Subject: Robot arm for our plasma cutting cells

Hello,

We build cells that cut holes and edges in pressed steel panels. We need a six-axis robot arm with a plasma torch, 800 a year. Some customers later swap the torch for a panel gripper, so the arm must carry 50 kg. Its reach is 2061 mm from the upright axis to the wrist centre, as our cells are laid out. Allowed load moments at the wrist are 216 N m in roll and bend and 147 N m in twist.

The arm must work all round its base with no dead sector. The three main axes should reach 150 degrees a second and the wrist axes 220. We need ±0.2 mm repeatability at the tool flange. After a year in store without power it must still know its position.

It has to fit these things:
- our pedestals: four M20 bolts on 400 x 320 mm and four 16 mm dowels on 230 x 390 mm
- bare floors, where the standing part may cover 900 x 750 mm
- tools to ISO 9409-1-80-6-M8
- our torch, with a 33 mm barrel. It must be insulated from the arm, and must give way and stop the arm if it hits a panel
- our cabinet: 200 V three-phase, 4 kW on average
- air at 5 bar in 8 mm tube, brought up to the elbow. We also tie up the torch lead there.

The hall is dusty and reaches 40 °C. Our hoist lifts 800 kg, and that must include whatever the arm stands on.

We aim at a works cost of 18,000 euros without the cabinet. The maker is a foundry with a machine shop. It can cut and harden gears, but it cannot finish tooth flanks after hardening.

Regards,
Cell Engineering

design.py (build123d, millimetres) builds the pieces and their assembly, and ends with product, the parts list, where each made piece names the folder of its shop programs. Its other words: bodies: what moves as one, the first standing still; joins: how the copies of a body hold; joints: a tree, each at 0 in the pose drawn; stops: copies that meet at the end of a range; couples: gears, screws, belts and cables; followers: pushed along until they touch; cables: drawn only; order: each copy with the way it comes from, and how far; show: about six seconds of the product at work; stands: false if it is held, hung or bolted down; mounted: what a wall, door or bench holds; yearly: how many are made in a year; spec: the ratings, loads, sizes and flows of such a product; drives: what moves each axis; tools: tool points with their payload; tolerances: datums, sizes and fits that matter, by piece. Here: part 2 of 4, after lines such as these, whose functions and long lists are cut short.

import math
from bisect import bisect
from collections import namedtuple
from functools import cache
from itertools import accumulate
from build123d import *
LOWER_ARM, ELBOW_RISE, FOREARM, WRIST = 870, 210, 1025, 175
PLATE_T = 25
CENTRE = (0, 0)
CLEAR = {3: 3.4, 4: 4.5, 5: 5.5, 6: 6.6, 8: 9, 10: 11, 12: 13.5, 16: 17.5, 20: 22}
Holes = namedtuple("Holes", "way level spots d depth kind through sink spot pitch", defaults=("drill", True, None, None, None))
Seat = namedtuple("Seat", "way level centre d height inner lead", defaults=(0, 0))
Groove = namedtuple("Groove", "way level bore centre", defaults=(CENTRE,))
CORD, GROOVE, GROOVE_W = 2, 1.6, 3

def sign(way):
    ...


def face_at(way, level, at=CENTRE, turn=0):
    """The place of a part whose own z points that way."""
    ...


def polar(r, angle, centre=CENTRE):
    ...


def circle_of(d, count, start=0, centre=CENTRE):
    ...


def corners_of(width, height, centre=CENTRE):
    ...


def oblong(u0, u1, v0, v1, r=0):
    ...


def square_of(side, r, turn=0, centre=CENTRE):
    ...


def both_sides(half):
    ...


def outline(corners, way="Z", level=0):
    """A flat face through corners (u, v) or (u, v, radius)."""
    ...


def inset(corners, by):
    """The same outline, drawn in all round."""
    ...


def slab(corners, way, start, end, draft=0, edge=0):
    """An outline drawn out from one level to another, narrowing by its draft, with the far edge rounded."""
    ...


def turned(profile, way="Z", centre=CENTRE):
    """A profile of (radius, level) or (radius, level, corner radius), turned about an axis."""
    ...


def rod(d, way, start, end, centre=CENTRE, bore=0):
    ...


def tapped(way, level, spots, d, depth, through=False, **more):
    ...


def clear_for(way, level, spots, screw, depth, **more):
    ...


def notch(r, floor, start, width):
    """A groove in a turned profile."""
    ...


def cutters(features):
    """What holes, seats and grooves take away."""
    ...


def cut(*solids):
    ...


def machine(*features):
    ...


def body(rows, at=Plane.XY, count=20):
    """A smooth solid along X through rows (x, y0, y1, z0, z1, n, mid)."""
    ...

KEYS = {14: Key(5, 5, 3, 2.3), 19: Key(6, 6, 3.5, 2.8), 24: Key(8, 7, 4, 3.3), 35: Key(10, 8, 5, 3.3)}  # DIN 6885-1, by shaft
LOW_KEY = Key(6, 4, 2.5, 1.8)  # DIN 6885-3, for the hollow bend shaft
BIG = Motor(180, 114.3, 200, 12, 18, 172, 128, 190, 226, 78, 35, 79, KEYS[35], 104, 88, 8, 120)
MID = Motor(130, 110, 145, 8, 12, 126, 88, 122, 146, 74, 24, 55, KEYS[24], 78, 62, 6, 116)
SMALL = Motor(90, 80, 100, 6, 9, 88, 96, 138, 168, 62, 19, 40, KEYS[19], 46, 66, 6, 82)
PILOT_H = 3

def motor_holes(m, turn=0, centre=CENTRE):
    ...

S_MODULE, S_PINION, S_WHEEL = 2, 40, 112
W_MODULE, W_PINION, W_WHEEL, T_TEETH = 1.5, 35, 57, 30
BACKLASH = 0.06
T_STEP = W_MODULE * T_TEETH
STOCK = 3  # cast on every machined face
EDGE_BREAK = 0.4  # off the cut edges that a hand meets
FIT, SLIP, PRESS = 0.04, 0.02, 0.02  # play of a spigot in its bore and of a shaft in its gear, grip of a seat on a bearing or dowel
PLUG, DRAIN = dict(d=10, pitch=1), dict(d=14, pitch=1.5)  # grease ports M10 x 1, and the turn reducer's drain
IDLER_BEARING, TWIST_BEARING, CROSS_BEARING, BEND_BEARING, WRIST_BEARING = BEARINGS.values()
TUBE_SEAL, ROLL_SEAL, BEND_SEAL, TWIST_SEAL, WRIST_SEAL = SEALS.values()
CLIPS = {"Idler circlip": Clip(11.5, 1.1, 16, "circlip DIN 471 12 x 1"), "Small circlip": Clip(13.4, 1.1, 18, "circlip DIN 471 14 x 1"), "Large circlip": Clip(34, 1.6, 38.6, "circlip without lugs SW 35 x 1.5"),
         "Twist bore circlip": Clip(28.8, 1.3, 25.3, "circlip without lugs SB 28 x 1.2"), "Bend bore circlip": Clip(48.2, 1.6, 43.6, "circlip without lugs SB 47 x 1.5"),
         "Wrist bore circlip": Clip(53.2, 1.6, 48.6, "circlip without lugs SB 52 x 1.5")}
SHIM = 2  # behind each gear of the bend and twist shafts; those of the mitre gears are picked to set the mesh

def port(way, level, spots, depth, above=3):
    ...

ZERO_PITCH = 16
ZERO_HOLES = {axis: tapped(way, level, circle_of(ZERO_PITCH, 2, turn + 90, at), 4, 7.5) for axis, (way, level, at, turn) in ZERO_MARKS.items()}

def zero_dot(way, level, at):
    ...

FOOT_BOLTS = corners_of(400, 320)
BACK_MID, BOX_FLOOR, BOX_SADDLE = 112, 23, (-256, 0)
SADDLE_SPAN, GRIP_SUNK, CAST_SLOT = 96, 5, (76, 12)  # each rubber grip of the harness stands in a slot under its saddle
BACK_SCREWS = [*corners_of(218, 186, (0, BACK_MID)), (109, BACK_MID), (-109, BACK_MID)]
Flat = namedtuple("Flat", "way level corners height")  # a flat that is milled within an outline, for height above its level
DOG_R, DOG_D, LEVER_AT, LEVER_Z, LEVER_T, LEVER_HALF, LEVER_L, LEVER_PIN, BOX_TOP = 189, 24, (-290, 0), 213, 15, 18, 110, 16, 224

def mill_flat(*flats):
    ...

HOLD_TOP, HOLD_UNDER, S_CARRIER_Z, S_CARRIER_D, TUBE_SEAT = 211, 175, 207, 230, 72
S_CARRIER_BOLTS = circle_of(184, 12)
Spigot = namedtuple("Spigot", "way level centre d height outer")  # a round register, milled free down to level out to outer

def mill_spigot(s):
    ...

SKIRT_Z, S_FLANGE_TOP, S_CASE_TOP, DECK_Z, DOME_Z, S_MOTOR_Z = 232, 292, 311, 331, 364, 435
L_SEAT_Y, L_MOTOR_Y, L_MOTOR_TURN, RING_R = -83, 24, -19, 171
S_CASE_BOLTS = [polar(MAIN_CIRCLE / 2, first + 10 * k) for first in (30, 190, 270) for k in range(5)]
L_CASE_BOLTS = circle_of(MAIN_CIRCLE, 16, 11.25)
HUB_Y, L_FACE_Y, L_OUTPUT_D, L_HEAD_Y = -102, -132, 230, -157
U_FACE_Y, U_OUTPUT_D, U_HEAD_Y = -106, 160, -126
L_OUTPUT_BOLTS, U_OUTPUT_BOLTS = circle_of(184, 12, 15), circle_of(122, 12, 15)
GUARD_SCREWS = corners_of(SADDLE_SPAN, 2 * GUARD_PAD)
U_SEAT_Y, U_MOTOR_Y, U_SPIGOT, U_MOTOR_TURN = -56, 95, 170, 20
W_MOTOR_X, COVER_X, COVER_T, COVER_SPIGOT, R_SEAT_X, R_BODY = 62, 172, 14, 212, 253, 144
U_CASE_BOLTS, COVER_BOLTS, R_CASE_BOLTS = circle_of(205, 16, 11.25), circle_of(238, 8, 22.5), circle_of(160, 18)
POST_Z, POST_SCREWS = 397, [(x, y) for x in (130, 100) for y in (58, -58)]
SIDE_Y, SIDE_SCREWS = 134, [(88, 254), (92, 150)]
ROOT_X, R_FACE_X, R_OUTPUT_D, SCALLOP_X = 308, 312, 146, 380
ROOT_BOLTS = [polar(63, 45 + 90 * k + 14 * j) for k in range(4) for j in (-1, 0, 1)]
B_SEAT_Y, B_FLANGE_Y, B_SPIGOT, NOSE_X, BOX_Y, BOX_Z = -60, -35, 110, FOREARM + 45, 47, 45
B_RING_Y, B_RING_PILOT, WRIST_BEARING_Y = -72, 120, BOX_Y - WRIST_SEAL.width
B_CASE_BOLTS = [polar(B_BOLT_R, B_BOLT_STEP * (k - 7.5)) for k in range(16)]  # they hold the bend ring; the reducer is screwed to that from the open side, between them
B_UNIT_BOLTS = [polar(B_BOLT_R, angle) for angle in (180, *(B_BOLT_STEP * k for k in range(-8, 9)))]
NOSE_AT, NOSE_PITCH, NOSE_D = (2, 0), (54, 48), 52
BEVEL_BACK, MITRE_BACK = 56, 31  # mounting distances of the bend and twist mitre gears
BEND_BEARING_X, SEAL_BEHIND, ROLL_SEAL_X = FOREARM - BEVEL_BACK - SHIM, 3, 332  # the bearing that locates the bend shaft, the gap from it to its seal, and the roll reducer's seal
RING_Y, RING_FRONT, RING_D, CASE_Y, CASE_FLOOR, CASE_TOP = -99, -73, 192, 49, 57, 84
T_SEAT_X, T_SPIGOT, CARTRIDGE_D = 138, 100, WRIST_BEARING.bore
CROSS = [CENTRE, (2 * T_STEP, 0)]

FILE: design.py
RING_BOLTS, T_CASE_BOLTS = circle_of(176, 12, 15), circle_of(118, 12, 15)
CARTRIDGE_BOLTS, IDLER_BOLTS, IDLER_PILOT = circle_of(48, 4, 45), circle_of(25, 4, 45), 14
SIDE_OUTLINE = both_sides([(122, 44, 8), (41, 51, 60), (-39, 43, 8)])
SIDE_COVER_SCREWS = [(x, side * z) for x, z in ((-31, 35), (41, 42), (109, 37)) for side in (1, -1)]
YOKE_ROWS = [(85, -96, 58, 39, 6), (95, -93, 60, 52, 4.5), (108, -76, 62, 60, 2.8), (119, -66, 64, 64, 2.1), (130, -64, 64, 64, 2)]  # along, right face, left face, half height, fullness
GEAR_POCKET = Flat("+Y", CASE_FLOOR, oblong(-29, 2 * T_STEP + 28, -29, 29, 28), CASE_TOP - CASE_FLOOR)
WRIST_FLATS = [Flat("+Y", CASE_TOP, oblong(-90, 170, -70, 70), STOCK), GEAR_POCKET]
WRIST_PORTS = [port("-Z", -46, [(10, 69)], 17, 5), port("-Z", -52, [(106, 0)], 33, 13)]  # into the spur gears, out by the twist reducer
PIVOT_SEAT = Seat("+Y", CASE_Y - 1, CROSS[0], CARTRIDGE_D, CASE_FLOOR - CASE_Y + 1, 0, 1)
WRIST_CUTS = [
    Seat("-Y", RING_Y, CENTRE, 226, STOCK, 156),
    Seat("-Y", RING_FRONT + 1, CENTRE, 163, RING_FRONT + 1 - RING_Y, 156, 0.5),
    tapped("-Y", RING_Y, [s for s in RING_BOLTS if s[0] < 70], 6, RING_FRONT - RING_Y, True),
    tapped("-Y", RING_Y, [s for s in RING_BOLTS if s[0] > 70], 6, 16),
    Holes("-Y", RING_Y, [(-88, 0)], 5, RING_FRONT - RING_Y),
    PIVOT_SEAT,
    Seat("+Y", 28, CROSS[1], CARTRIDGE_D, CASE_FLOOR - 28, 0, 1),
    Seat("+Y", CASE_FLOOR - 4, (T_STEP, 0), IDLER_PILOT, 4, 0, 0.5),
    tapped("+Y", CASE_FLOOR, CARTRIDGE_BOLTS + [(T_STEP + u, v) for u, v in IDLER_BOLTS], 4, CASE_FLOOR - CASE_Y, True),  # the screws' thread lock seals them
    tapped("+Y", CASE_FLOOR, [(2 * T_STEP + u, v) for u, v in CARTRIDGE_BOLTS], 4, 8),
    tapped("+Y", CASE_TOP, SIDE_COVER_SCREWS, 5, 11),
    Seat("+X", T_SEAT_X, CENTRE, 146, STOCK, 90),
    Seat("+X", 116, CENTRE, T_SPIGOT, T_SEAT_X - 116, 34, 1),
    tapped("+X", T_SEAT_X, T_CASE_BOLTS, 5, 10.5),
]


@cache
def wrist_body_skin():
    with BuildPart() as p:
        add(turned([(0, RING_Y - STOCK), (RING_D / 2, RING_Y - STOCK), (RING_D / 2 - 1, RING_FRONT, 2), (0, RING_FRONT)], "Y"))
        add(slab(both_sides([(99, 45, 12), (52, 79, 0)]), "Y", RING_Y + 1, RING_FRONT - 0.5, edge=2))
        add(body([(x, right, left, -half, half, n, 0) for x, right, left, half, n in YOKE_ROWS], count=10))
        add(turned([(0, 122), (67, 122, 4), (67, T_SEAT_X + STOCK), (0, T_SEAT_X + STOCK)], "X"))
        add(turned([(0, -29), (26, -29, 8), (26, 44), (30, 48), (30, 55), (0, 55)], "Y", CROSS[1]))
        add(slab(SIDE_OUTLINE, "Y", CASE_TOP + STOCK, CASE_Y, edge=4))
        add(slab(oblong(116, T_SEAT_X - 1, -16, 16, 2), "Y", 56, ZERO_HOLES["T"].level))
        add(slab(oblong(66, CASE_TOP - 1, -16, 16, 2), "X", -36, ZERO_HOLES["B"].level))
        add(slab(oblong(107, 125, -30, 24, 5), "Z", 40, 70) & rod(131, "X", 100, 130))
    return p.part


@cache
def wrist_body_rooms():
    with BuildPart() as twist:
        add(turned([(0, 2 * T_STEP), (20.5, 2 * T_STEP), (20.5, 119), (47, 119, 3), (47, 170), (0, 170)], "X"))
        add(turned([(0, -22), (21, -22, 4), (21, 30), (0, 30)], "Y", CROSS[1]))
    return [twist.part, rod(157, "Y", -130, -50), slab(oblong(-25, 2 * T_STEP + 24, -25, 25, 24), "Y", CASE_FLOOR + STOCK, 115)]


def make_wrist_body():
    with BuildPart() as p:
        add(wrist_body_skin())
        cut(*wrist_body_rooms())
        mill_flat(*WRIST_FLATS)
        machine(*WRIST_CUTS, *WRIST_PORTS, ZERO_HOLES["B"], ZERO_HOLES["T"])
    return p.part


# ---------------------------------------------------------------- servo motors: the face lies at z = 0, the shaft points to -z, the plugs to +x
def key_on(d, key, start, end):
    """A parallel key as it stands out of a shaft along z, on the +x side."""
    return slab(oblong(-key.width / 2, key.width / 2, start, end, key.width / 2), "X", d / 2 - key.sunk, d / 2 - key.sunk + key.height)


def keyway(d, key, start, end):
    return slab(oblong(0, d / 2 + key.hub, -key.width / 2, key.width / 2), "Z", start, end)


def plug_places(m):
    """Where the power plug and the encoder plug take their leads, and the way these leave."""
    if m is SMALL:
        return (m.barrel / 2 + 16, 0, m.brake + 12), (m.cap_d / 2 + 7, 0, m.cap - 4), (0, 0, 1)
    return (m.barrel / 2 + 16, m.side / 18 + 7, m.brake - 2), (m.cap_d / 2 + 7, 10, m.cap - 10), (0, 1, 0)


def stator(m):
    rib = m.side / 12
    with BuildPart() as p:
        add(slab(square_of(m.side, m.side / 7), "Z", 0, m.flange))
        add(turned([(0, -PILOT_H), ((m.pilot - FIT) / 2, -PILOT_H, 0.5), ((m.pilot - FIT) / 2, 1), (m.barrel / 2, 1), (m.barrel / 2, m.stack), (0, m.stack)]))
        for k in range(4):
            for side in (1, -1):
                add(slab(oblong(m.side * 0.3, m.side / 2 - 1, side * m.side * 0.27 - rib / 2, side * m.side * 0.27 + rib / 2), "Z", m.flange, m.stack).rotate(Axis.Z, 90 * k))
        cut(rod(m.shaft + 5.06, "Z", -PILOT_H, m.stack), rod(m.rotor_d + 1.5, "Z", m.flange + 2, m.flange + m.rotor_l + 2.2))
        machine(Groove("-Z", 0, m.ring), clear_for("+Z", m.flange, motor_holes(m), m.screw, m.flange))
    return p.part


def rotor(m):
    journal, start = m.shaft / 2 + 2.5, m.flange + 2.1
    with BuildPart() as p:
        add(turned([(0, -m.shaft_l), (m.shaft / 2 - 1, -m.shaft_l), (m.shaft / 2 - 0.01, 1 - m.shaft_l), (m.shaft / 2 - 0.01, -6), (journal, -6), (journal, start), (m.rotor_d / 2, start), (m.rotor_d / 2, start + m.rotor_l),
                    (journal, start + m.rotor_l), (journal, m.stack + 2), (m.barrel * 0.35, m.stack + 2), (m.barrel * 0.35, m.stack + 7), (5, m.stack + 7), (5, m.brake + 8), (20, m.brake + 8), (20, m.brake + 10), (0, m.brake + 10)]))
        add(key_on(m.shaft, m.key, 3 - m.shaft_l, -10))
        machine(shaft_thread(m))
    return p.part


def shaft_thread(m):
    return tapped("-Z", -m.shaft_l, [CENTRE], m.end_screw, 3 * m.end_screw)


def brake(m):
    r = m.barrel / 2
    with BuildPart() as p:
        add(turned([(0, m.stack), (r, m.stack), (r, m.brake, 6), (0, m.brake)]))
        if m is BIG:
            with Locations((0, 0, m.stack + 18)), PolarLocations(r, 40, 34, 300):
                Box(6, 4, m.brake, align=(Align.CENTER, Align.CENTER, Align.MIN), mode=Mode.SUBTRACT)
        for k in range(4):
            add(slab(oblong(m.side * 0.3, m.side / 2 - 1, m.side * 0.228, m.side * 0.312), "Z", m.stack, m.brake - 10).rotate(Axis.Z, 90 * k))
        add(slab(oblong(r - 8, r + 30, -m.side / 18 - 7, m.side / 18 + 7, 6), "Z", m.brake - m.side / 5, m.brake + 12))
        cut(rod(m.barrel * 0.72, "Z", m.stack, m.stack + 7.3), rod(12, "Z", m.stack, m.brake))
    return p.part


def encoder(m):
    with BuildPart() as p:
        add(turned([(0, m.brake + 14), (24, m.brake + 14), (24, m.brake), (m.cap_d / 2 + 3, m.brake), (m.cap_d / 2 + 3, m.brake + 8), (m.cap_d / 2, m.brake + 9), (m.cap_d / 2 - 1, m.cap, 4), (0, m.cap)]))
        add(slab(oblong(-10, 10, m.cap - 16, m.cap - 4, 3), "X", 26, m.cap_d / 2 + 14))
    return p.part


def make_main_stator(): return stator(BIG)
def make_main_rotor(): return rotor(BIG)
def make_main_brake(): return brake(BIG)
def make_main_encoder(): return encoder(BIG)
def make_elbow_stator(): return stator(MID)
def make_elbow_rotor(): return rotor(MID)
def make_elbow_brake(): return brake(MID)
def make_elbow_encoder(): return encoder(MID)
def make_wrist_stator(): return stator(SMALL)
def make_wrist_rotor(): return rotor(SMALL)
def make_wrist_brake(): return brake(SMALL)
def make_wrist_encoder(): return encoder(SMALL)


# ---------------------------------------------------------------- cycloidal reducers: case, carrier and input, each in its link's frame; discs, cranks and bearings stay undrawn
RUN = 0.05  # gap between the parts of a unit
B_GROOVE_Y = -53  # the bend unit is sealed round its spigot
Reducer = namedtuple("Reducer", "way case carrier collar")
REDUCERS = dict(
    S=Reducer("Z", [(135, 214), (135, 262), (158, 262), (158, S_FLANGE_TOP), (134.98, S_FLANGE_TOP), (134.98, S_CASE_TOP)], [(114.98, S_CARRIER_Z), (114.98, 305)], (124, 232, 290)),
    L=Reducer("Y", [(135, -124), (135, -101), (162, -101), (162, L_SEAT_Y), (134.98, L_SEAT_Y), (134.98, -30)], [(114.98, L_FACE_Y), (114.98, -36)], (124, -112, -50)),
    U=Reducer("Y", [(94, -99), (94, -78), (111, -78), (111, U_SEAT_Y), (84.98, U_SEAT_Y), (84.98, -20)], [(79.98, U_FACE_Y), (79.98, -100), (70, -100), (70, -26)], (77, -90, -38)),
    R=Reducer("X", [(71.98, 205), (71.98, R_SEAT_X), (88, R_SEAT_X), (88, 270)], [(58, 210), (58, 271), (72.98, 271), (72.98, R_FACE_X)], (65, 218, 262)),
    B=Reducer("Y", [(80, -96), (80, B_RING_Y), (54.98, B_RING_Y), *notch(54.98, B_SPIGOT / 2 - GROOVE, B_GROOVE_Y, GROOVE_W), (54.98, -47)], [(49.98, -101), (49.98, -59)], (57, -91, -77)),
    T=Reducer("X", [(49.98, 117), (49.98, T_SEAT_X), (66, T_SEAT_X), (66, 149), (53, 149), (53, 158)], [(39.98, 124), (39.98, 162)], (45, 128, 153)))
B_FACE_Y, B_OUTPUT_D, B_OUTPUT_BOLTS = -101, 100, circle_of(76, 8)
T_FACE_X, T_OUTPUT_D, T_OUTPUT_BOLTS = 162, 80, circle_of(66, 12, 15)
# The twist carrier is bored through, so that an anvil backs the input while its mitre gear is pressed on; an end cap, which the tool flange keeps in, then shuts the grease in
END_CAP_D, END_CAP_W, END_CAP_WALL, END_CAP_SUNK = 22, 7, 1.5, 0.5
END_CAP_SEAT = Seat("+X", T_FACE_X - END_CAP_W - END_CAP_SUNK, CENTRE, END_CAP_D, END_CAP_W + END_CAP_SUNK, lead=0.5)
CENTRE_GEAR_Z, CENTRE_BORE, CENTRE_BOLTS = 318, 88, circle_of(102, 6)
WHEEL_W, WHEEL_X = 12, dict(R=136, B=112, T=94)  # the rear faces of the three wheels
ROLL_BORE, ROLL_BOLTS = 56, circle_of(67, 6)
TAPS = {
    "Turn reducer case": tapped("+Z", S_FLANGE_TOP, S_CASE_BOLTS, 12, 30, True), "Turn reducer carrier": tapped("-Z", S_CARRIER_Z, S_CARRIER_BOLTS, 16, 28), "Turn reducer input": tapped("+Z", CENTRE_GEAR_Z, CENTRE_BOLTS, 6, 14),
    "Shoulder reducer carrier": tapped("-Y", L_FACE_Y, L_OUTPUT_BOLTS, 16, 30), "Elbow reducer carrier": tapped("-Y", U_FACE_Y, U_OUTPUT_BOLTS, 12, 24),
    "Roll reducer carrier": tapped("+X", R_FACE_X, ROOT_BOLTS, 8, 16), "Roll reducer input": tapped("-X", WHEEL_X["R"] + WHEEL_W, ROLL_BOLTS, 4, 10, True),
    "Bend reducer carrier": tapped("-Y", B_FACE_Y, B_OUTPUT_BOLTS, 8, 18), "Twist reducer carrier": tapped("+X", T_FACE_X, T_OUTPUT_BOLTS, 6, 13)}
CASE_HOLES = dict(L=clear_for("-Y", -101, L_CASE_BOLTS, 12, 18), U=clear_for("-Y", -78, U_CASE_BOLTS, 8, 22), R=clear_for("+X", 270, R_CASE_BOLTS, 6, 17),
                  B=clear_for("-Y", -96, B_UNIT_BOLTS, 6, 24, sink=(11, 10)), T=clear_for("+X", 149, T_CASE_BOLTS, 5, 11))
CASE_RINGS = dict(S=("+Z", S_FLANGE_TOP, 273), L=("+Y", L_SEAT_Y, 273), U=("+Y", U_SEAT_Y, 180), R=("-X", R_SEAT_X, 146), T=("-X", T_SEAT_X, 103))  # face and bore of each O-ring, all inside their bolt circles
CARRIER_RINGS = dict(S=("-Z", S_CARRIER_Z, 146), L=("-Y", L_FACE_Y, 146), U=("-Y", U_FACE_Y, 82), R=("+X", R_FACE_X, 103), B=("-Y", B_FACE_Y, 50), T=("+X", T_FACE_X, 50))


def reducer_case(axis, holes):
    r = REDUCERS[axis]
    bore = min(radius for radius, _ in r.carrier) + RUN
    with BuildPart() as p:
        add(turned([(bore, r.case[0][1]), *r.case, (bore, r.case[-1][1])], r.way))
        cut(rod(2 * (r.collar[0] + RUN), r.way, r.collar[1] - RUN, r.collar[2] + RUN))
        machine(holes)
        if axis in CASE_RINGS:
            machine(Groove(*CASE_RINGS[axis]))
    return p.part


def reducer_carrier(axis, holes, *rooms):
    r = REDUCERS[axis]
    with BuildPart() as p:
        add(turned([(0, r.carrier[0][1]), *r.carrier, (0, r.carrier[-1][1])], r.way))
        add(rod(2 * r.collar[0], r.way, *r.collar[1:]))
        cut(*[rod(d + 2 * RUN, r.way, a - RUN, b + RUN) for d, a, b in rooms])
        machine(Groove(*CARRIER_RINGS[axis]), holes)
        if axis == "R":
            machine(zero_dot("+Y", R_OUTPUT_D / 2, (284, 0)))
    return p.part


INPUTS = dict(S=[(116, 207, CENTRE_GEAR_Z), (132, 240, 280)], R=[(64, 158, 312), (76, 225, 255)], B=[(40, -92, -BEVEL_BACK - SHIM), (48, -84, -68)], T=[(20, 2 * T_STEP + MITRE_BACK + SHIM, 152), (28, 128, 144)])  # journal and bearing collar


def make_turn_reducer_case(): return reducer_case("S", TAPS["Turn reducer case"])
def make_turn_reducer_carrier(): return reducer_carrier("S", TAPS["Turn reducer carrier"], *INPUTS["S"])
def make_shoulder_reducer_case(): return reducer_case("L", CASE_HOLES["L"])
def make_shoulder_reducer_carrier(): return reducer_carrier("L", TAPS["Shoulder reducer carrier"], (53, L_FACE_Y, -36))
def make_elbow_reducer_case(): return reducer_case("U", CASE_HOLES["U"])
def make_elbow_reducer_carrier(): return reducer_carrier("U", TAPS["Elbow reducer carrier"], (29, U_FACE_Y, -26))
def make_roll_reducer_case(): return reducer_case("R", CASE_HOLES["R"])
def make_roll_reducer_carrier(): return reducer_carrier("R", TAPS["Roll reducer carrier"], *INPUTS["R"])
def make_bend_reducer_case(): return reducer_case("B", CASE_HOLES["B"])
def make_bend_reducer_carrier(): return reducer_carrier("B", TAPS["Bend reducer carrier"], *INPUTS["B"], (PLUG["d"], B_FACE_Y, B_SEAT_Y))
def make_twist_reducer_case(): return reducer_case("T", CASE_HOLES["T"])


def make_twist_reducer_carrier():
    journal, start, _ = INPUTS["T"][0]
    with BuildPart() as p:
        add(reducer_carrier("T", TAPS["Twist reducer carrier"], (journal, start, T_FACE_X), INPUTS["T"][1]))
        machine(END_CAP_SEAT)
    return p.part


def make_turn_reducer_input():
    with BuildPart() as p:
        add([rod(d, "Z", max(a, 212), b, bore=80) for d, a, b in (*INPUTS["S"], (CENTRE_BORE - FIT, CENTRE_GEAR_Z, CENTRE_GEAR_Z + 6))])
        machine(TAPS["Turn reducer input"])
    return p.part


L_INPUT_L, U_INPUT_L = 133, 141  # from the motor's face to the end of the input gear


def input_gear(m, sleeve, gear, length):
    """The reducer's own input gear, in the frame of its motor."""
    with BuildPart() as p:
        add([rod(sleeve, "Z", -m.shaft_l - 10, -6), rod(gear, "Z", -length, -m.shaft_l)])
        cut(rod(m.shaft, "Z", -m.shaft_l - 1, -6), keyway(m.shaft, m.key, -m.shaft_l, -6), rod(CLEAR[m.end_screw], "Z", -length, -6))
    return p.part


def make_shoulder_reducer_input(): return input_gear(BIG, 52, 52, L_INPUT_L)
def make_elbow_reducer_input(): return input_gear(MID, 38, 28, U_INPUT_L)


def make_roll_reducer_input():
    x, nose = WHEEL_X["R"], ROLL_SEAL_X + ROLL_SEAL.width + 2
    with BuildPart() as p:
        add([rod(d, "X", a, b, bore=40) for d, a, b in (*INPUTS["R"], (78, x + WHEEL_W, 158), (ROLL_BORE - FIT, x, x + WHEEL_W), (ROLL_SEAL.bore, R_FACE_X, nose))])
        chamfer(p.edges().group_by(Axis.X)[-1], 2)
        cut(rod(BEND_BEARING.d + SLIP, "X", x, BEND_TIPS[0] + BEND_SHOULDER + FLOAT), rod(BEND_SEAL.d, "X", x, BEND_TIPS[0] + BEND_SEAL_Z + BEND_SEAL.width))
        machine(TAPS["Roll reducer input"])
    return p.part


# A shaft end, along z from its tip: diameter, the gear's grip (minus: play), where the gear starts and ends, its circlip, its key (section, from, to), and the bearing behind it.
# The twist gears are pressed on, so that friction carries their reversing torque.
End = namedtuple("End", "d grip start end clip key bearing")
THIN_END = End(14, 0.03, 3, 21, CLIPS["Small circlip"], (KEYS[14], 4, 20), TWIST_BEARING)
THICK_END = End(35, -SLIP, 4, 35, CLIPS["Large circlip"], (LOW_KEY, 20, 34), BEND_BEARING)
IDLER_END = End(12, -SLIP, 3, 3.5, CLIPS["Idler circlip"], None, IDLER_BEARING)
# Each long shaft is located at the wrist, between a shoulder and a circlip; at the elbow its bearing slides in its bore.
FLOAT, BEND_SHOULDER, TWIST_SHOULDER = 1, *(e.end + SHIM + e.bearing.width for e in (THICK_END, THIN_END))
BEND_SEAL_Z = BEND_SHOULDER + SEAL_BEHIND


def end_profile(e, shoulder):
    """From the tip: the circlip's groove, the gear's seat, and a bearing's tight seat (k5) up to its shoulder."""
    r, tight = (e.d + e.grip) / 2, (e.bearing.bore + PRESS / 2) / 2
    return [(r - 0.5, 0), (r, 0.5), *notch(r, e.clip.groove / 2, e.start - e.clip.width, e.clip.width), (r, e.end), (tight, e.end + 0.5), (tight, shoulder)]


def keyed_input(axis, e, tip):
    with BuildPart() as p:
        add(turned([(0, 0), *end_profile(e, e.end + SHIM + 1), (0, e.end + SHIM + 1)]).moved(tip))
        cut(key_on(e.d, *e.key).moved(tip))
        add([rod(d, REDUCERS[axis].way, a, b) for d, a, b in INPUTS[axis]])
    return p.part


def make_bend_reducer_input(): return keyed_input("B", THICK_END, face_at("-Y", THICK_END.end - BEVEL_BACK))
def make_twist_reducer_input(): return keyed_input("T", THIN_END, face_at("+X", 2 * T_STEP + MITRE_BACK - THIN_END.end))


# ---------------------------------------------------------------- spur gears: axis z, one tooth and the keyway on +x
Gear = namedtuple("Gear", "module teeth start end outside inside key holes", defaults=(None, None))


def tip(module, teeth):
    return module * (teeth + 2) / 2


def bore_of(d, start, end):
    return [(d / 2 + 0.5, start), (d / 2, start + 0.5), (d / 2, end - 0.5), (d / 2 + 0.5, end)]


def wrist_pinion(axis):
    length, r = WHEEL_X[axis] + WHEEL_W + 1 - W_MOTOR_X - 6, tip(W_MODULE, W_PINION)
    return Gear(W_MODULE, W_PINION, 0, WHEEL_W + 2, [(r, 0), (r, WHEEL_W + 2), (16, WHEEL_W + 2), (16, length)], bore_of(SMALL.shaft, 0, length), (SMALL.shaft, SMALL.key))


WHEEL_R, SPUR_R, PINION_R, CENTRE_R = tip(W_MODULE, W_WHEEL), tip(W_MODULE, T_TEETH), tip(S_MODULE, S_PINION), tip(S_MODULE, S_WHEEL)
IDLER_SEAT, CROSS_SEAT, TWIST_SEAT = (IDLER_BEARING.d - 0.75 * PRESS) / 2, (CROSS_BEARING.d - PRESS) / 2, (TWIST_BEARING.d + SLIP / 2) / 2  # radii of the seats round the bearings
S_PINION_Z, S_PINION_SINK, BEND_HUB, TWIST_HUB = 316, 14, 45, 26
S_PINION_L = S_MOTOR_Z - 6 - S_PINION_Z
GEARS = {
    "Centre gear": Gear(S_MODULE, S_WHEEL, 0, 20, [(CENTRE_R, 0), (CENTRE_R, 20)], bore_of(CENTRE_BORE, 0, 20), holes=clear_for("+Z", 20, CENTRE_BOLTS, 6, 20)),
    "Turn pinion": Gear(S_MODULE, S_PINION, 0, 24, [(PINION_R, 0), (PINION_R, 24), (27, 24), (27, S_PINION_L)], [(24, 0), (24, S_PINION_SINK), *bore_of(BIG.shaft, S_PINION_SINK, S_PINION_L)], (BIG.shaft, BIG.key)),
    "Roll pinion": wrist_pinion("R"), "Bend pinion": wrist_pinion("B"), "Twist pinion": wrist_pinion("T"),
    "Roll wheel": Gear(W_MODULE, W_WHEEL, 0, WHEEL_W, [(WHEEL_R, 0), (WHEEL_R, WHEEL_W)], bore_of(ROLL_BORE, 0, WHEEL_W), holes=clear_for("-Z", 0, ROLL_BOLTS, 4, WHEEL_W)),
    "Bend wheel": Gear(W_MODULE, W_WHEEL, 0, WHEEL_W, [(WHEEL_R, 0), (WHEEL_R, WHEEL_W), (BEND_HUB / 2, WHEEL_W), (BEND_HUB / 2, 31)], bore_of(THICK_END.d, 0, 31), (THICK_END.d, LOW_KEY)),
    "Twist wheel": Gear(W_MODULE, W_WHEEL, 0, WHEEL_W, [(WHEEL_R, 0), (WHEEL_R, WHEEL_W), (TWIST_HUB / 2, WHEEL_W), (TWIST_HUB / 2, 23)], [(12, 0), (12, 5), *bore_of(THIN_END.d, 5, 23)], (THIN_END.d, KEYS[THIN_END.d])),
    "Cross gear": Gear(W_MODULE, T_TEETH, 0, 12, [(SPUR_R, 0), (SPUR_R, 12), (TWIST_HUB / 2, 12), (TWIST_HUB / 2, 18)], bore_of(THIN_END.d, 0, 18), (THIN_END.d, KEYS[THIN_END.d])),
    "Idler gear": Gear(W_MODULE, T_TEETH, 0, 13, [(SPUR_R, 0), (SPUR_R, 13)], [(12.5, 0), (IDLER_SEAT, 0.5), (IDLER_SEAT, 12), (10.5, 12), (10.5, 13)])}


def half_tooth(module, teeth, r):
    """Half the angle that an involute tooth takes at this radius."""
    involute, base = lambda a: math.tan(a) - a, module * teeth / 2 * math.cos(math.radians(20))
    return math.degrees((math.pi * module / 2 - BACKLASH) / (module * teeth) + involute(math.radians(20)) - involute(math.acos(min(base / r, 1))))


def spur_gear(name):
    g = GEARS[name]
    radii = [g.module * (g.teeth / 2 + rise) for rise in (-1.25, 0, 1.1)]
    left, right = ([Vector(*polar(r, side * (180 / g.teeth - half_tooth(g.module, g.teeth, r)) + 180 / g.teeth), g.start) for r in radii] for side in (1, -1))
    gap = Solid.extrude(Face(Wire([Edge.make_three_point_arc(*left), Edge.make_line(left[2], right[2]), Edge.make_three_point_arc(*right[::-1]), Edge.make_line(right[0], left[0])])), (0, 0, g.end - g.start))
    with BuildPart() as p:
        add(turned([*g.outside, *g.inside[::-1]]))
        if g.key:
            cut(keyway(*g.key, 0, g.outside[-1][1]))
        if g.holes:
            machine(g.holes)
        with PolarLocations(0, g.teeth):
            cut(gap)
    return p.part


def make_centre_gear(): return spur_gear("Centre gear")
def make_turn_pinion(): return spur_gear("Turn pinion")
def make_roll_pinion(): return spur_gear("Roll pinion")
def make_bend_pinion(): return spur_gear("Bend pinion")
def make_twist_pinion(): return spur_gear("Twist pinion")
def make_roll_wheel(): return spur_gear("Roll wheel")
def make_bend_wheel(): return spur_gear("Bend wheel")
def make_twist_wheel(): return spur_gear("Twist wheel")
def make_cross_gear(): return spur_gear("Cross gear")
def make_idler_gear(): return spur_gear("Idler gear")


def mitre_gear(module, teeth, face, e, back, hub):
    """A bought, hardened mitre gear: the apex of its pitch cone is the origin, its back lies at z = back."""
    s = math.sqrt(0.5)
    r, front = module * teeth / 2, back - e.end + e.start
    toe = 1 - face * s / r
    flank = [((r + rise * module * s) / (r - rise * module * s), half_tooth(module, teeth / s, r / s + rise * module) / s) for rise in (-1.25, 0, 1.1)]
    star = [polar(slope, 360 * k / teeth + side * angle) for k in range(teeth) for side in (-1, 1) for slope, angle in flank[::-side]]
    ring = lambda z: [Vector(u * z, v * z, z) for u, v in star]
    near, far, heel = ring(r / 2), ring(1.3 * r), r + 1.6 * module
    cone = Solid(Shell([Face(Wire.make_polygon(corners)) for corners in (near[::-1], far, *([near[k - 1], near[k], far[k], far[k - 1]] for k in range(len(star))))]))
    with BuildPart() as p:
        add(turned([(0, front), (2 * r * toe - front, front), ((r + module * s) * toe, (r - module * s) * toe), (r + module * s, r - module * s), (2 * r - heel, heel), (0, heel)]))
        add(cone, mode=Mode.INTERSECT)
        add(rod(hub, "Z", heel, back))
        cut(rod(e.d, "Z", 0, back), keyway(e.d, e.key[0], 0, back))
    return p.part


BEND_TEETH, TWIST_TEETH = 30, 24


def make_bend_mitre_gear(): return mitre_gear(2, BEND_TEETH, 10, THICK_END, BEVEL_BACK, BEND_HUB)
def make_twist_mitre_gear(): return mitre_gear(1.5, TWIST_TEETH, 8, THIN_END, MITRE_BACK, TWIST_HUB)


# ---------------------------------------------------------------- turned pieces: outside and inside as (radius, z), z rising
BEND_TIPS = (WHEEL_X["B"] - THICK_END.start, FOREARM - BEVEL_BACK + THICK_END.end)
TWIST_TIPS = (WHEEL_X["T"] + 5 - THIN_END.start, FOREARM - MITRE_BACK + THIN_END.end)
# The long shafts are welded and straightened first; then their seats are ground between centres, to 0.02 of run-out, with 0.2 on the tube.
BEND_TUBE, TWIST_TUBE, WELD_SPIGOT = (35, 3, 62), (22, 2, 112), 30  # across, wall, from a tip of the shaft to the tube
TWIST_BEARING_Z = MITRE_BACK + SHIM - BEVEL_BACK + THICK_END.end  # in the bend shaft's end
TWIST_SEAL_Z = TWIST_BEARING_Z + TWIST_BEARING.width + 1
CROSS_SPAN, CROSS_SHOULDER = 27, THIN_END.end + SHIM + CROSS_BEARING.width  # over both bearings, and from a tip to their shoulder
CARTRIDGE_Y, CARTRIDGE_L, CARTRIDGE_RIM, CARTRIDGE_GROOVE, CARTRIDGE_R = MITRE_BACK + SHIM, CROSS_SPAN + SHIM, 5, 18, (CARTRIDGE_D - SLIP) / 2
CROSS_L = 2 * (THIN_END.end + SHIM) + CROSS_SPAN
TURN_WASHER_T, WASHER_T = 8, 5  # hardened: they bridge the bores of the pinions
B_RING_T = B_SEAT_Y - B_RING_Y
TUBE_Z, TUBE_L, TUBE_FIT = HOLD_UNDER, 191, TUBE_SEAT + 0.08
MAST_H, MAST_STUD, ROD_D, ROD_X, ROD_L = 220, 21, 30, -29, 241
TENON_D, TENON_L, TENON_GRIP = 24, 16, 0.08
IDLER_L, IDLER_FOOT = 29.5, 3.5


def weld_spigot(d, wall, z):
    """The bevel for the seam, and the spigot that lines the tube up."""
    r = (d - FIT) / 2 - wall
    return [(d / 2, z - wall + 0.5), (d / 2 - wall + 0.5, z), (r, z), (r, z + WELD_SPIGOT - 1), (r - 1, z + WELD_SPIGOT)]


TURNED = {
    "Cable tube": ([(TUBE_SEAT / 2 - 0.5, 0), (TUBE_FIT / 2, 1.5), (TUBE_FIT / 2, 32), (37.5, 32), (37.5, 166), (35, 168.5), (35, TUBE_L - 3), (34, TUBE_L)], [(32.5, 0), (31, 1.5), (31, TUBE_L - 1.5), (32.5, TUBE_L)]),

    "Bend shaft end": ([*end_profile(THICK_END, BEND_SHOULDER), *notch(BEND_SEAL.bore / 2, THICK_END.clip.groove / 2, BEND_SHOULDER, THICK_END.clip.width)[1:], *weld_spigot(*BEND_TUBE)],
                       [(TWIST_SEAT + 0.5, 0), (TWIST_SEAT, 0.5), *notch(TWIST_SEAT, CLIPS["Twist bore circlip"].groove / 2, TWIST_BEARING_Z, -CLIPS["Twist bore circlip"].width)[::-1], (TWIST_SEAT, TWIST_SEAL_Z - 1),
                        (TWIST_SEAL.d / 2 + 0.3, TWIST_SEAL_Z - 1), (TWIST_SEAL.d / 2, TWIST_SEAL_Z), (TWIST_SEAL.d / 2, TWIST_SEAL_Z + TWIST_SEAL.width), (12, TWIST_SEAL_Z + TWIST_SEAL.width), (12, BEND_TUBE[2] + WELD_SPIGOT)]),
    "Twist shaft end": ([*end_profile(THIN_END, TWIST_SHOULDER), (TWIST_SEAL.bore / 2 - 0.5, TWIST_SHOULDER), (TWIST_SEAL.bore / 2, TWIST_SHOULDER + 1), (TWIST_SEAL.bore / 2, TWIST_TUBE[2] - 8),
                         (TWIST_TUBE[0] / 2, TWIST_TUBE[2] - 6), *weld_spigot(*TWIST_TUBE)], []),
    "Cross shaft": ([*end_profile(THIN_END, CROSS_SHOULDER), (9.5, CROSS_SHOULDER), (9.5, CROSS_L - CROSS_SHOULDER), *((r, CROSS_L - z) for r, z in end_profile(THIN_END, CROSS_SHOULDER)[::-1])], []),
    "Bearing cartridge": ([(CARTRIDGE_R - 1, 0), (CARTRIDGE_R, 2), *notch(CARTRIDGE_R, CARTRIDGE_D / 2 - GROOVE, CARTRIDGE_GROOVE, GROOVE_W), (CARTRIDGE_R, CARTRIDGE_L - CARTRIDGE_RIM), (27.5, CARTRIDGE_L - CARTRIDGE_RIM), (27.5, CARTRIDGE_L)],
                          [(CROSS_SEAT + 0.5, 0), (CROSS_SEAT, 0.5), *notch(CROSS_SEAT, 14.5, CROSS_BEARING.width, CROSS_SPAN - 2 * CROSS_BEARING.width - 0.1), (CROSS_SEAT, CARTRIDGE_L - 0.5), (CROSS_SEAT + 0.5, CARTRIDGE_L)]),
    "Idler pin": ([(IDLER_PILOT / 2 - 0.5, 0), ((IDLER_PILOT - SLIP) / 2, 0.5), ((IDLER_PILOT - SLIP) / 2, IDLER_FOOT), (17, IDLER_FOOT), (17, IDLER_FOOT + CARTRIDGE_RIM), (7.5, IDLER_FOOT + CARTRIDGE_RIM), (7.5, IDLER_L - 15),
                   *((r, IDLER_L - z) for r, z in end_profile(IDLER_END, 15)[::-1])], []),
    "Turn pinion washer": ([(23, 0), (23, TURN_WASHER_T)], [(4.5, 0), (4.5, TURN_WASHER_T)]),
    "Pinion washer": ([(14, 0), (14, WASHER_T)], [(3.3, 0), (3.3, WASHER_T)]),
    "Bend spacer": ([(19.5, 0), (19.5, SHIM)], [(17.6, 0), (17.6, SHIM)]),
    "Bend ring": ([(79.5, 0), (80, 0.5), (80, B_RING_T), ((B_RING_PILOT - FIT) / 2, B_RING_T), ((B_RING_PILOT - FIT) / 2, B_RING_T + 2), (B_RING_PILOT / 2 - 0.5, B_RING_T + 2.5)], bore_of(B_SPIGOT + 1, 0, B_RING_T + 2.5)),
    # The bend plate's spigot has 0.5 of play: the wrist body finds its place on its bearing before the ring screws go in.
    "Bend plate": ([(80.25, -2), (81.25, -1), (81.25, 0), (RING_D / 2, 0), (RING_D / 2, 9), (RING_D / 2 - 2, 11), (78, 11), (74, 15)], [(B_OUTPUT_D / 2 + 0.5, -2), (B_OUTPUT_D / 2, -1.5), (B_OUTPUT_D / 2, 2), (0, 2)]),
    "Tool flange": ([(49, -16), (50, -15), (50, -1), (49, 0)], [(T_OUTPUT_D / 2 + 0.5, -16), (T_OUTPUT_D / 2, -15.5), (T_OUTPUT_D / 2, T_FACE_X - WRIST), (10, T_FACE_X - WRIST), (10, -6), (25, -6), (25, -0.5), (25.5, 0)]),
    "Lead mast": ([(5, -MAST_STUD), (6, 1 - MAST_STUD), (6, -3), (4.8, -3), (4.8, 0), (14, 0), (14, MAST_H - 1), (13, MAST_H)], []),
    "Torch rod": ([(ROD_D / 2 - 1, 0), (ROD_D / 2, 1), (ROD_D / 2, ROD_L), ((TENON_D + TENON_GRIP) / 2, ROD_L), ((TENON_D + TENON_GRIP) / 2, ROD_L + TENON_L - 1), (TENON_D / 2 - 1, ROD_L + TENON_L)], [])}
BEND_PLATE_HOLES = [clear_for("+Z", 11, RING_BOLTS, 6, 11), clear_for("+Z", 15, B_OUTPUT_BOLTS, 8, 13), tapped("+Z", 15, [CENTRE], depth=13, through=True, **PLUG)]
BEND_RING_HOLES = tapped("+Z", B_RING_T, B_CASE_BOLTS + B_UNIT_BOLTS, 6, B_RING_T, True)
FLANGE_DOT = zero_dot("+X", 50, (0, -8))
TOOL_BOLTS, TOOL_PIN = circle_of(80, 6, 30), [(40, 0)]  # ISO 9409-1-80-6-M8
FLANGE_HOLES = [clear_for("+Z", 0, T_OUTPUT_BOLTS, 6, 13, sink=(11, 6.5)), tapped("+Z", 0, TOOL_BOLTS, 8, 16, True), Holes("+Z", 0, TOOL_PIN, 8 - PRESS, 8, "ream", False)]


def turned_piece(name, holes=(), keys=()):
    outside, inside = TURNED[name]
    back = [(0, outside[-1][1])] * (not inside or inside[-1][0] == 0) + (inside[::-1] or [(0, outside[0][1])])
    with BuildPart() as p:
        add(turned([*outside, *back]))
        machine(*holes)
        for key in keys:
            cut(key_on(*key))
    return p.part


CROSS_KEYS = [(THIN_END.d, *THIN_END.key), (THIN_END.d, THIN_END.key[0], CROSS_L - THIN_END.key[2], CROSS_L - THIN_END.key[1])]


def make_cable_tube(): return turned_piece("Cable tube")
def make_bend_shaft_end(): return turned_piece("Bend shaft end", keys=[(THICK_END.d, *THICK_END.key)])
def make_twist_shaft_end(): return turned_piece("Twist shaft end", keys=CROSS_KEYS[:1])
def make_cross_shaft(): return turned_piece("Cross shaft", keys=CROSS_KEYS)
def make_bearing_cartridge(): return turned_piece("Bearing cartridge", [CARTRIDGE_HOLES])
def make_idler_pin(): return turned_piece("Idler pin", [IDLER_HOLES])
def make_turn_pinion_washer(): return turned_piece("Turn pinion washer")
def make_pinion_washer(): return turned_piece("Pinion washer")
def make_bend_spacer(): return turned_piece("Bend spacer")
def make_bend_ring(): return turned_piece("Bend ring", [BEND_RING_HOLES])
def make_bend_plate(): return turned_piece("Bend plate", BEND_PLATE_HOLES)
def make_tool_flange(): return turned_piece("Tool flange", [*FLANGE_HOLES, FLANGE_DOT])
def make_lead_mast(): return turned_piece("Lead mast")
def make_torch_rod(): return turned_piece("Torch rod", [TENON_PIN_HOLE])


CARTRIDGE_HOLES = clear_for("+Z", CARTRIDGE_L, CARTRIDGE_BOLTS, 4, CARTRIDGE_RIM)
IDLER_HOLES = clear_for("+Z", IDLER_FOOT + CARTRIDGE_RIM, IDLER_BOLTS, 4, CARTRIDGE_RIM)
ROD_PIN = (5, 40)
TENON_PIN_HOLE = Holes("-X", -TENON_D / 2 - 0.5, [(0, ROD_L + TENON_L / 2)], ROD_PIN[0] - PRESS, TENON_D + 1, "ream")


def tube_length(tube, tips):
    return tips[1] - tips[0] - 2 * tube[2]


def make_bend_tube(): return rod(BEND_TUBE[0], "Z", 0, tube_length(BEND_TUBE, BEND_TIPS), bore=BEND_TUBE[0] - 2 * BEND_TUBE[1])
def make_twist_tube(): return rod(TWIST_TUBE[0], "Z", 0, tube_length(TWIST_TUBE, TWIST_TIPS), bore=TWIST_TUBE[0] - 2 * TWIST_TUBE[1])


# ---------------------------------------------------------------- flat plates: thickness, outline, holes and windows, lying on z = 0
Plate = namedtuple("Plate", "t corners holes windows", defaults=((),))
ANCHORS = [(x, y) for x in (246, -420) for y in (257, -257)]
PANEL_T, GASKET_T, GRIP_T = 5, 0.5, 12
INLETS, INLET_SCREWS = [(-16, 0), (-70, 0)], corners_of(32, 130)  # heavy-duty connectors, size 24 B
BOARD_AT, BOARD_SIZE, BOARD_SCREWS, STANDOFF = (59, 44), (64, 44), corners_of(56, 36), 12
SOCKET_PITCH, PACK_SOCKETS, ENCODER_SOCKET = 2.5, [(-13, -14), (10.5, -14)], (-13.75, 14)  # JST XH, by their first pins
BATTERY_AT, BATTERY_SCREWS, AIR_AT, EARTH_AT = (59, -8), [(-32, 0), (32, 0)], (36, -64), (76, -64)
HATCH_SCREWS, UNION_HOLE = corners_of(70, 112, (59, 20)), 16.5
SLEEVE_D, TRUNK_D, SLEEVE_Z = 42, 31, 22  # the harness with thirteen leads and with nine, and its middle above the feet of a saddle or guard
GRIP_OUTSIDE = [(0.5, -GRIP_SUNK - 1.5, 0), (34, -GRIP_SUNK - 1.5, 0), (34, 2 * SLEEVE_Z + 1.5, 3)]
MAST_AT, SIDE_AIR = (112, 10), (-27, 132)


def about(centres, spots):
    return [(c[0] + u, c[1] + v) for c in centres for u, v in spots]


def mirrored(half):
    return [(-u, v, r) for u, v, r in half[::-1]]


def grip_for(d):
    """Slit rubber, drawn free: its saddle squeezes it 3 mm onto a bundle of this diameter"""
    inside = [(d / 2, SLEEVE_Z + d / 2, d / 2), (d / 2, SLEEVE_Z - d / 2, d / 2 - 1), (0.5, SLEEVE_Z - d / 2, 0)]
    return Plate(GRIP_T, [*GRIP_OUTSIDE, *mirrored(GRIP_OUTSIDE), *mirrored(inside), *inside], [])


NOSE_OUTLINE, SIDE_COVER_OUTLINE = oblong(-33, 33, -31, 31, 7), inset(SIDE_OUTLINE, 0.5)
PLATES = {
    "Floor plate": Plate(PLATE_T, oblong(-470, 297, -312, 312, 4), [clear_for("+Z", PLATE_T, ANCHORS, 16, PLATE_T), tapped("+Z", PLATE_T, FOOT_BOLTS, 20, PLATE_T, True)]),
    "Connector plate": Plate(PANEL_T, oblong(-118, 118, -102, 102, 8), [
        clear_for("+Z", PANEL_T, [(u, v - BACK_MID) for u, v in BACK_SCREWS], 6, PANEL_T), tapped("+Z", PANEL_T, about(INLETS, INLET_SCREWS) + HATCH_SCREWS, 4, PANEL_T, True),
        clear_for("+Z", PANEL_T, [EARTH_AT], 6, PANEL_T), Holes("+Z", PANEL_T, [AIR_AT], UNION_HOLE, PANEL_T)], [*(oblong(u - 17.5, u + 17.5, -56, 56, 2) for u, _ in INLETS), oblong(20, 98, -27, 68, 2)]),
    "Battery hatch": Plate(PANEL_T, oblong(16, 102, -44, 84, 4), [  # it comes out with pack and board while the harness stays
        clear_for("+Z", PANEL_T, HATCH_SCREWS, 4, PANEL_T), clear_for("+Z", PANEL_T, about([BOARD_AT], BOARD_SCREWS), 3, PANEL_T), tapped("+Z", PANEL_T, about([BATTERY_AT], BATTERY_SCREWS), 4, PANEL_T, True)]),
    "Side cover": Plate(5, SIDE_COVER_OUTLINE, [clear_for("+Z", 5, SIDE_COVER_SCREWS, 5, 5), tapped("+Z", 5, [(99, 39), (-21, -37)], 4, 5, True)]),
    "Side gasket": Plate(GASKET_T, SIDE_COVER_OUTLINE, [clear_for("+Z", GASKET_T, SIDE_COVER_SCREWS, 5, GASKET_T)], [GEAR_POCKET.corners]),
    "Nose cover": Plate(2, NOSE_OUTLINE, [clear_for("+Z", 2, corners_of(*NOSE_PITCH), 4, 2)]),
    "Nose gasket": Plate(GASKET_T, NOSE_OUTLINE, [clear_for("+Z", GASKET_T, corners_of(*NOSE_PITCH), 4, GASKET_T), Holes("+Z", GASKET_T, [(-NOSE_AT[0], 0)], NOSE_D, GASKET_T)]),
    "Cable grip": grip_for(SLEEVE_D), "Trunk grip": grip_for(TRUNK_D),
    "Stop lever": Plate(LEVER_T, both_sides([(LEVER_L, LEVER_HALF, 6), (50, LEVER_HALF, 0), (-17, LEVER_HALF - 2, 15)]), [Holes("+Z", LEVER_T, [CENTRE], LEVER_PIN + 0.5, LEVER_T)]),
    "Side plate": Plate(PANEL_T, [(102, 270, 6), (-116, 235, 8), (-92, 108, 8), (104, 132, 6)],
                        [clear_for("+Z", PANEL_T, SIDE_SCREWS, 6, PANEL_T), Holes("+Z", PANEL_T, [(-67, 220)], 28, PANEL_T), Holes("+Z", PANEL_T, [SIDE_AIR], UNION_HOLE, PANEL_T)]),
    "Torch cap plate": Plate(3, oblong(-34, 34, -28, 28, 2), [clear_for("+Z", 3, corners_of(44, 43), 5, 3)]),
    "Zero plate": Plate(2, [(-6, -14, 2), (28, -14, 0), (28, -2, 0), (25, 0, 0), (28, 2, 0), (28, 14, 0), (-6, 14, 2)], [clear_for("+Z", 2, circle_of(ZERO_PITCH, 2, 90), 4, 2)])}


def plate(name):
    s = PLATES[name]
    with BuildPart() as p:
        extrude(outline(s.corners), s.t, dir=(0, 0, 1))
        for window in s.windows:
            cut(slab(window, "Z", 0, s.t))
        machine(*s.holes)
    return p.part


def make_floor_plate():
    with BuildPart() as p:
        add(plate("Floor plate"))
        chamfer(p.faces().sort_by(Axis.Z)[-1].outer_wire().edges(), EDGE_BREAK)
    return p.part


def make_connector_plate(): return plate("Connector plate")
def make_battery_hatch(): return plate("Battery hatch")
def make_side_gasket(): return plate("Side gasket")
def make_nose_gasket(): return plate("Nose gasket")
def make_cable_grip(): return plate("Cable grip")
def make_trunk_grip(): return plate("Trunk grip")
def make_stop_lever(): return plate("Stop lever")
def make_torch_cap_plate(): return plate("Torch cap plate")
def make_side_cover(): return plate("Side cover")
def make_nose_cover(): return plate("Nose cover")
def make_side_plate(): return plate("Side plate")
def make_zero_plate(): return plate("Zero plate")


def make_battery_board():
    with BuildPart() as p:
        extrude(outline(corners_of(*BOARD_SIZE)), 1.6, dir=(0, 0, 1))
        machine(Holes("+Z", 1.6, BOARD_SCREWS, 3.2, 1.6))
    return p.part


# ---------------------------------------------------------------- bent strips: they start at x = start on z = 0 and run along +x, as (flat length, bend that follows; plus is up)
Strip = namedtuple("Strip", "t radius start width legs holes end end_holes", defaults=((), ()))  # end: the outline of a shaped last leg, from its bend


def hat(width, holes):
    return Strip(2, 3, -57, width, [(18, 90), (36, -90), (62, -90), (36, 90), (18, 0)], [clear_for("+Z", 2, holes, 6, 2)])


SADDLE_SCREWS = [(SADDLE_SPAN / 2, 0), (-SADDLE_SPAN / 2, 0)]
TIE_X, TIE_YS, TIE_HALF = 52, (-25, 25), 16  # two ties hold the harness under the top plate
TOP_MID, STRIP_CORNER = 88, 4  # the top plate ends short of the lower arm
# The harness bracket leads the harness forward beside the barrel, and across the lower arm's plane in the sector that the arm never enters.
BRACKET_Y, BRACKET_HALF, BRACKET_T, NECK_Y = -72, 28, 5, -4
NECK_TIE, END_TIE, END_TURN = (52, 5), (209, -107), -62  # the harness passes beside its neck and lies on its end
STRIPS = {"Cable guard": hat(164, GUARD_SCREWS), "Cable saddle": hat(24, SADDLE_SCREWS),
          "Top plate": Strip(4, 5, -80, 120, [(171, -20), (23, 0)], [clear_for("+Z", 4, [(-y, x - TOP_MID) for x, y in POST_SCREWS], 8, 4), clear_for("+Z", 4, [(-MAST_AT[1], MAST_AT[0] - TOP_MID)], 12, 4),
                                                                     Holes("+Z", 4, [(y, TIE_X + side - TOP_MID) for y in TIE_YS for side in (TIE_HALF, -TIE_HALF)], 8, 4)]),
          "Harness bracket": Strip(BRACKET_T, 6, 86, 2 * BRACKET_HALF, [(131, -55), (241, 0)], [clear_for("+Z", BRACKET_T, [(x, y - BRACKET_Y) for x, y in POST_SCREWS if y < 0], 8, BRACKET_T)],
                                   [(95, BRACKET_HALF, 30), (185, -33, 40), (241, -112, 6), (195, -137, 6), (155, -72, 20), (122, -47, 6), (122, NECK_Y, 8), (12, NECK_Y, 8), (12, -BRACKET_HALF, 3)],
                                   [Holes("+Z", BRACKET_T, [NECK_TIE, *circle_of(2 * TIE_HALF, 2, END_TURN + 90, END_TIE)], 6, BRACKET_T)]),
          "Zero pointer": Strip(2, 3, -6, 28, [(43, -90), (16, 0)], PLATES["Zero plate"].holes, both_sides([(8, 14, 0), (16, 1, 0)]))}


def leg_places(s):
    """Where each flat leg starts."""
    places = [Pos(s.start, 0, 0)]
    for length, angle in s.legs[:-1]:
        hinge = s.t + s.radius if angle > 0 else -s.radius
        places.append(places[-1] * Pos(length, 0, hinge) * Rot(0, -angle, 0) * Pos(0, 0, -hinge))
    return places


def strip(name):
    s = STRIPS[name]
    with BuildPart() as p:
        for k, (at, (length, angle)) in enumerate(zip(leg_places(s), s.legs)):
            far = s.end if s.end and not angle else both_sides([(length, s.width / 2, 0 if angle else STRIP_CORNER)])
            add(slab([*far, *both_sides([(0, -s.width / 2, 0 if k else STRIP_CORNER)])], "Z", 0, s.t).moved(at))
            if angle:
                hinge = Axis((length, 0, s.t + s.radius if angle > 0 else -s.radius), (0, -angle, 0))
                add(Solid.revolve(outline(oblong(-s.width / 2, s.width / 2, 0, s.t), "X", length), abs(angle), hinge).moved(at))
        machine(*s.holes)
        with Locations(leg_places(s)[-1]):
            machine(*s.end_holes)
    return p.part


def make_cable_guard(): return strip("Cable guard")
def make_cable_saddle(): return strip("Cable saddle")
def make_top_plate(): return strip("Top plate")
def make_harness_bracket(): return strip("Harness bracket")
def make_zero_pointer(): return strip("Zero pointer")


MAST_BLOCK, MAST_BLOCK_T = 50, 20
MAST_HOLE = tapped("+Z", MAST_BLOCK_T, [CENTRE], 12, MAST_BLOCK_T, True)


def make_mast_block():
    with BuildPart() as p:
        extrude(outline(corners_of(MAST_BLOCK, MAST_BLOCK)), MAST_BLOCK_T, dir=(0, 0, 1))
        machine(MAST_HOLE)
    return p.part


# ---------------------------------------------------------------- the tool, in the flange's frame: x along the twist axis
ADAPTER_T, SENSOR_X, CAP_X, SENSOR_FACE = 14, 50, 60, 84
ADAPTER_OUTLINE = square_of(130, 10, 45)
SENSOR_BOLTS, BRACKET_BOLTS = circle_of(110, 4), corners_of(28, 28)
ADAPTER_PILOT = Spigot("-X", 0, CENTRE, 50 - FIT, 4, 200)
ADAPTER_HOLES = [clear_for("+X", ADAPTER_T, TOOL_BOLTS, 8, ADAPTER_T, sink=(14.5, 8.5)), tapped("+X", ADAPTER_T, SENSOR_BOLTS, 6, ADAPTER_T, True), Holes("+X", ADAPTER_T, TOOL_PIN, 8.2, ADAPTER_T)]  # the pilot centres it, the pin only clocks it
SENSOR_HOLES = clear_for("+X", CAP_X, SENSOR_BOLTS, 6, CAP_X - ADAPTER_T, sink=(11, 6.5))
SENSOR_TAPS = tapped("+X", SENSOR_FACE, BRACKET_BOLTS, 6, 12, True)
ROD_Z, CLAMP_X, CLAMP_W, CLAMP_CAP, SLIT = 148, (89, 130), 50, 22, 1
CLAMP_SCREWS = corners_of(26, 40, (sum(CLAMP_X) / 2, 0))
BRACKET_OUTLINE = [(SENSOR_FACE, -22, 0), (107, -22, 3), (107, 124, 7), (CLAMP_X[1], 124, 0), (CLAMP_X[1], ROD_Z - SLIT, 0), (SENSOR_FACE, ROD_Z - SLIT, 0)]
BRACKET_RELIEFS = [Flat(way, sign(way) * 8, oblong(64, 127, 30, 124, 10), CLAMP_W / 2 - 8) for way in ("+Y", "-Y")]
BRACKET_HOLES = [clear_for("+X", 107, BRACKET_BOLTS, 6, 107 - SENSOR_FACE, sink=(11, 7)), tapped("+Z", ROD_Z - SLIT, CLAMP_SCREWS, 5, 14)]
CLAMP_HOLES = clear_for("+Z", ROD_Z + CLAMP_CAP, CLAMP_SCREWS, 5, CLAMP_CAP - SLIT)
TORCH_TIP, TORCH_LEAN, TORCH_D, TORCH_L = (396, 0, 10), 47, 33, 250
TORCH_FRAME = Pos(TORCH_TIP) * Rot(0, 180 + TORCH_LEAN, 0)  # x runs up the torch from its tip, z to the side of the rod
BLOCK_W, BLOCK_X, BLOCK_CAP = 54, (160, 232), 26
BLOCK_MID = (sum(BLOCK_X) / 2, 0)
BLOCK_SCREWS = about([BLOCK_MID], PLATES["Torch cap plate"].holes[0].spots)
BLOCK_TAPS = tapped("-Z", SLIT, BLOCK_SCREWS, 5, 17)
BLOCK_CAP_HOLES = clear_for("-Z", -BLOCK_CAP, BLOCK_SCREWS, 5, BLOCK_CAP - SLIT)
ROD_SOCKET = Holes("-X", ROD_X + ROD_L, [(0, ROD_Z)], TENON_D, TENON_L + 1, through=False)
BLOCK_PIN_HOLE = Holes("-Y", -BLOCK_W / 2, [(ROD_X + ROD_L + TENON_L / 2, ROD_Z)], TENON_PIN_HOLE.d, (BLOCK_W + ROD_PIN[1]) / 2 + 1, through=False)


def in_torch_frame(x, z):
    p = (TORCH_FRAME.inverse() * Pos(x, 0, z)).position
    return p.X, p.Z


BLOCK_OUTLINE = [(BLOCK_X[0], SLIT, 0), (BLOCK_X[1], SLIT, 0), (*in_torch_frame(ROD_X + ROD_L, 167), 2), (*in_torch_frame(ROD_X + ROD_L, 130), 2), (*in_torch_frame(238, 104), 2), (BLOCK_X[0], 32, 2)]


def make_adapter():
    with BuildPart() as p:
        add(slab(ADAPTER_OUTLINE, "X", -ADAPTER_PILOT.height, ADAPTER_T))
        mill_spigot(ADAPTER_PILOT)
        machine(*ADAPTER_HOLES)
    return p.part


def make_sensor_body():
    with BuildPart() as p:
        add(rod(126, "X", ADAPTER_T, SENSOR_X))
        add(rod(13, "Z", 55, 78, (24, 0)).rotate(Axis.X, 30))  # its air fitting
        machine(SENSOR_HOLES)
    return p.part


def make_sensor_cap():
    with BuildPart() as p:
        add(turned([(22, SENSOR_X), (65, SENSOR_X, 1.5), (65, CAP_X, 1.5), (22, CAP_X)], "X"))
        machine(SENSOR_HOLES)
    return p.part


def make_sensor_stem():
    with BuildPart() as p:
        add(turned([(0, SENSOR_X), (22, SENSOR_X), (22, 76), (30, 76, 1), (30, SENSOR_FACE, 1), (0, SENSOR_FACE)], "X"))
        machine(SENSOR_TAPS)
    return p.part


def make_tool_bracket():
    with BuildPart() as p:
        add(slab(BRACKET_OUTLINE, "Y", -CLAMP_W / 2, CLAMP_W / 2))
        mill_flat(*BRACKET_RELIEFS)
        cut(rod(ROD_D, "X", SENSOR_FACE, CLAMP_X[1], (0, ROD_Z)))
        machine(*BRACKET_HOLES)
    return p.part


def make_clamp_cap():
    with BuildPart() as p:
        add(slab(oblong(*CLAMP_X, -CLAMP_W / 2, CLAMP_W / 2), "Z", ROD_Z + SLIT, ROD_Z + CLAMP_CAP))
        cut(rod(ROD_D, "X", *CLAMP_X, (0, ROD_Z)))
        machine(CLAMP_HOLES)
    return p.part


def make_torch_block():
    with BuildPart() as p:
        add(slab(BLOCK_OUTLINE, "Y", -BLOCK_W / 2, BLOCK_W / 2))
        cut(rod(TORCH_D, "X", 0, TORCH_L), *(hole.moved(TORCH_FRAME.inverse()) for hole in cutters([ROD_SOCKET, BLOCK_PIN_HOLE])))
        machine(BLOCK_TAPS)
    return p.part


def make_torch_block_cap():
    with BuildPart() as p:
        add(slab(oblong(*BLOCK_X, -BLOCK_W / 2, BLOCK_W / 2), "Z", -BLOCK_CAP, -SLIT))
        cut(rod(TORCH_D, "X", 0, TORCH_L))
        machine(BLOCK_CAP_HOLES)
    return p.part


def make_torch_body():
    return turned([(0, 28), (14, 28), (TORCH_D / 2, 40), (TORCH_D / 2, TORCH_L - 8), (20, TORCH_L - 4), (20, TORCH_L + 70, 3), (0, TORCH_L + 70)], "X")


def make_torch_nozzle():
    return turned([(0, 0), (2.5, 0), (4, 9), (10, 9), (13.5, 14, 4), (13.5, 28), (0, 28)], "X")


# ---------------------------------------------------------------- standard parts
CAP_HEADS = {3: (5.5, 2.5), 4: (7, 3), 5: (8.5, 4), 6: (10, 5), 8: (13, 6), 12: (18, 10), 16: (24, 14), 20: (30, 17)}  # ISO 4762: head, key


def hexagon(flats, start, end):
    return slab(circle_of(flats / math.cos(math.radians(30)), 6), "Z", start, end)


@cache
def make_cap_screw(d, length):
    head, key = CAP_HEADS[d]
    with BuildPart() as p:
        add(turned([(0, -length), (d / 2 - 0.4, -length), (d / 2, 0.4 - length), (d / 2, 0), (head / 2, 0), (head / 2, 0.9 * d), (head / 2 - 0.1 * d, d), (0, d)]))
        cut(hexagon(key, 0.45 * d, d))
    return p.part
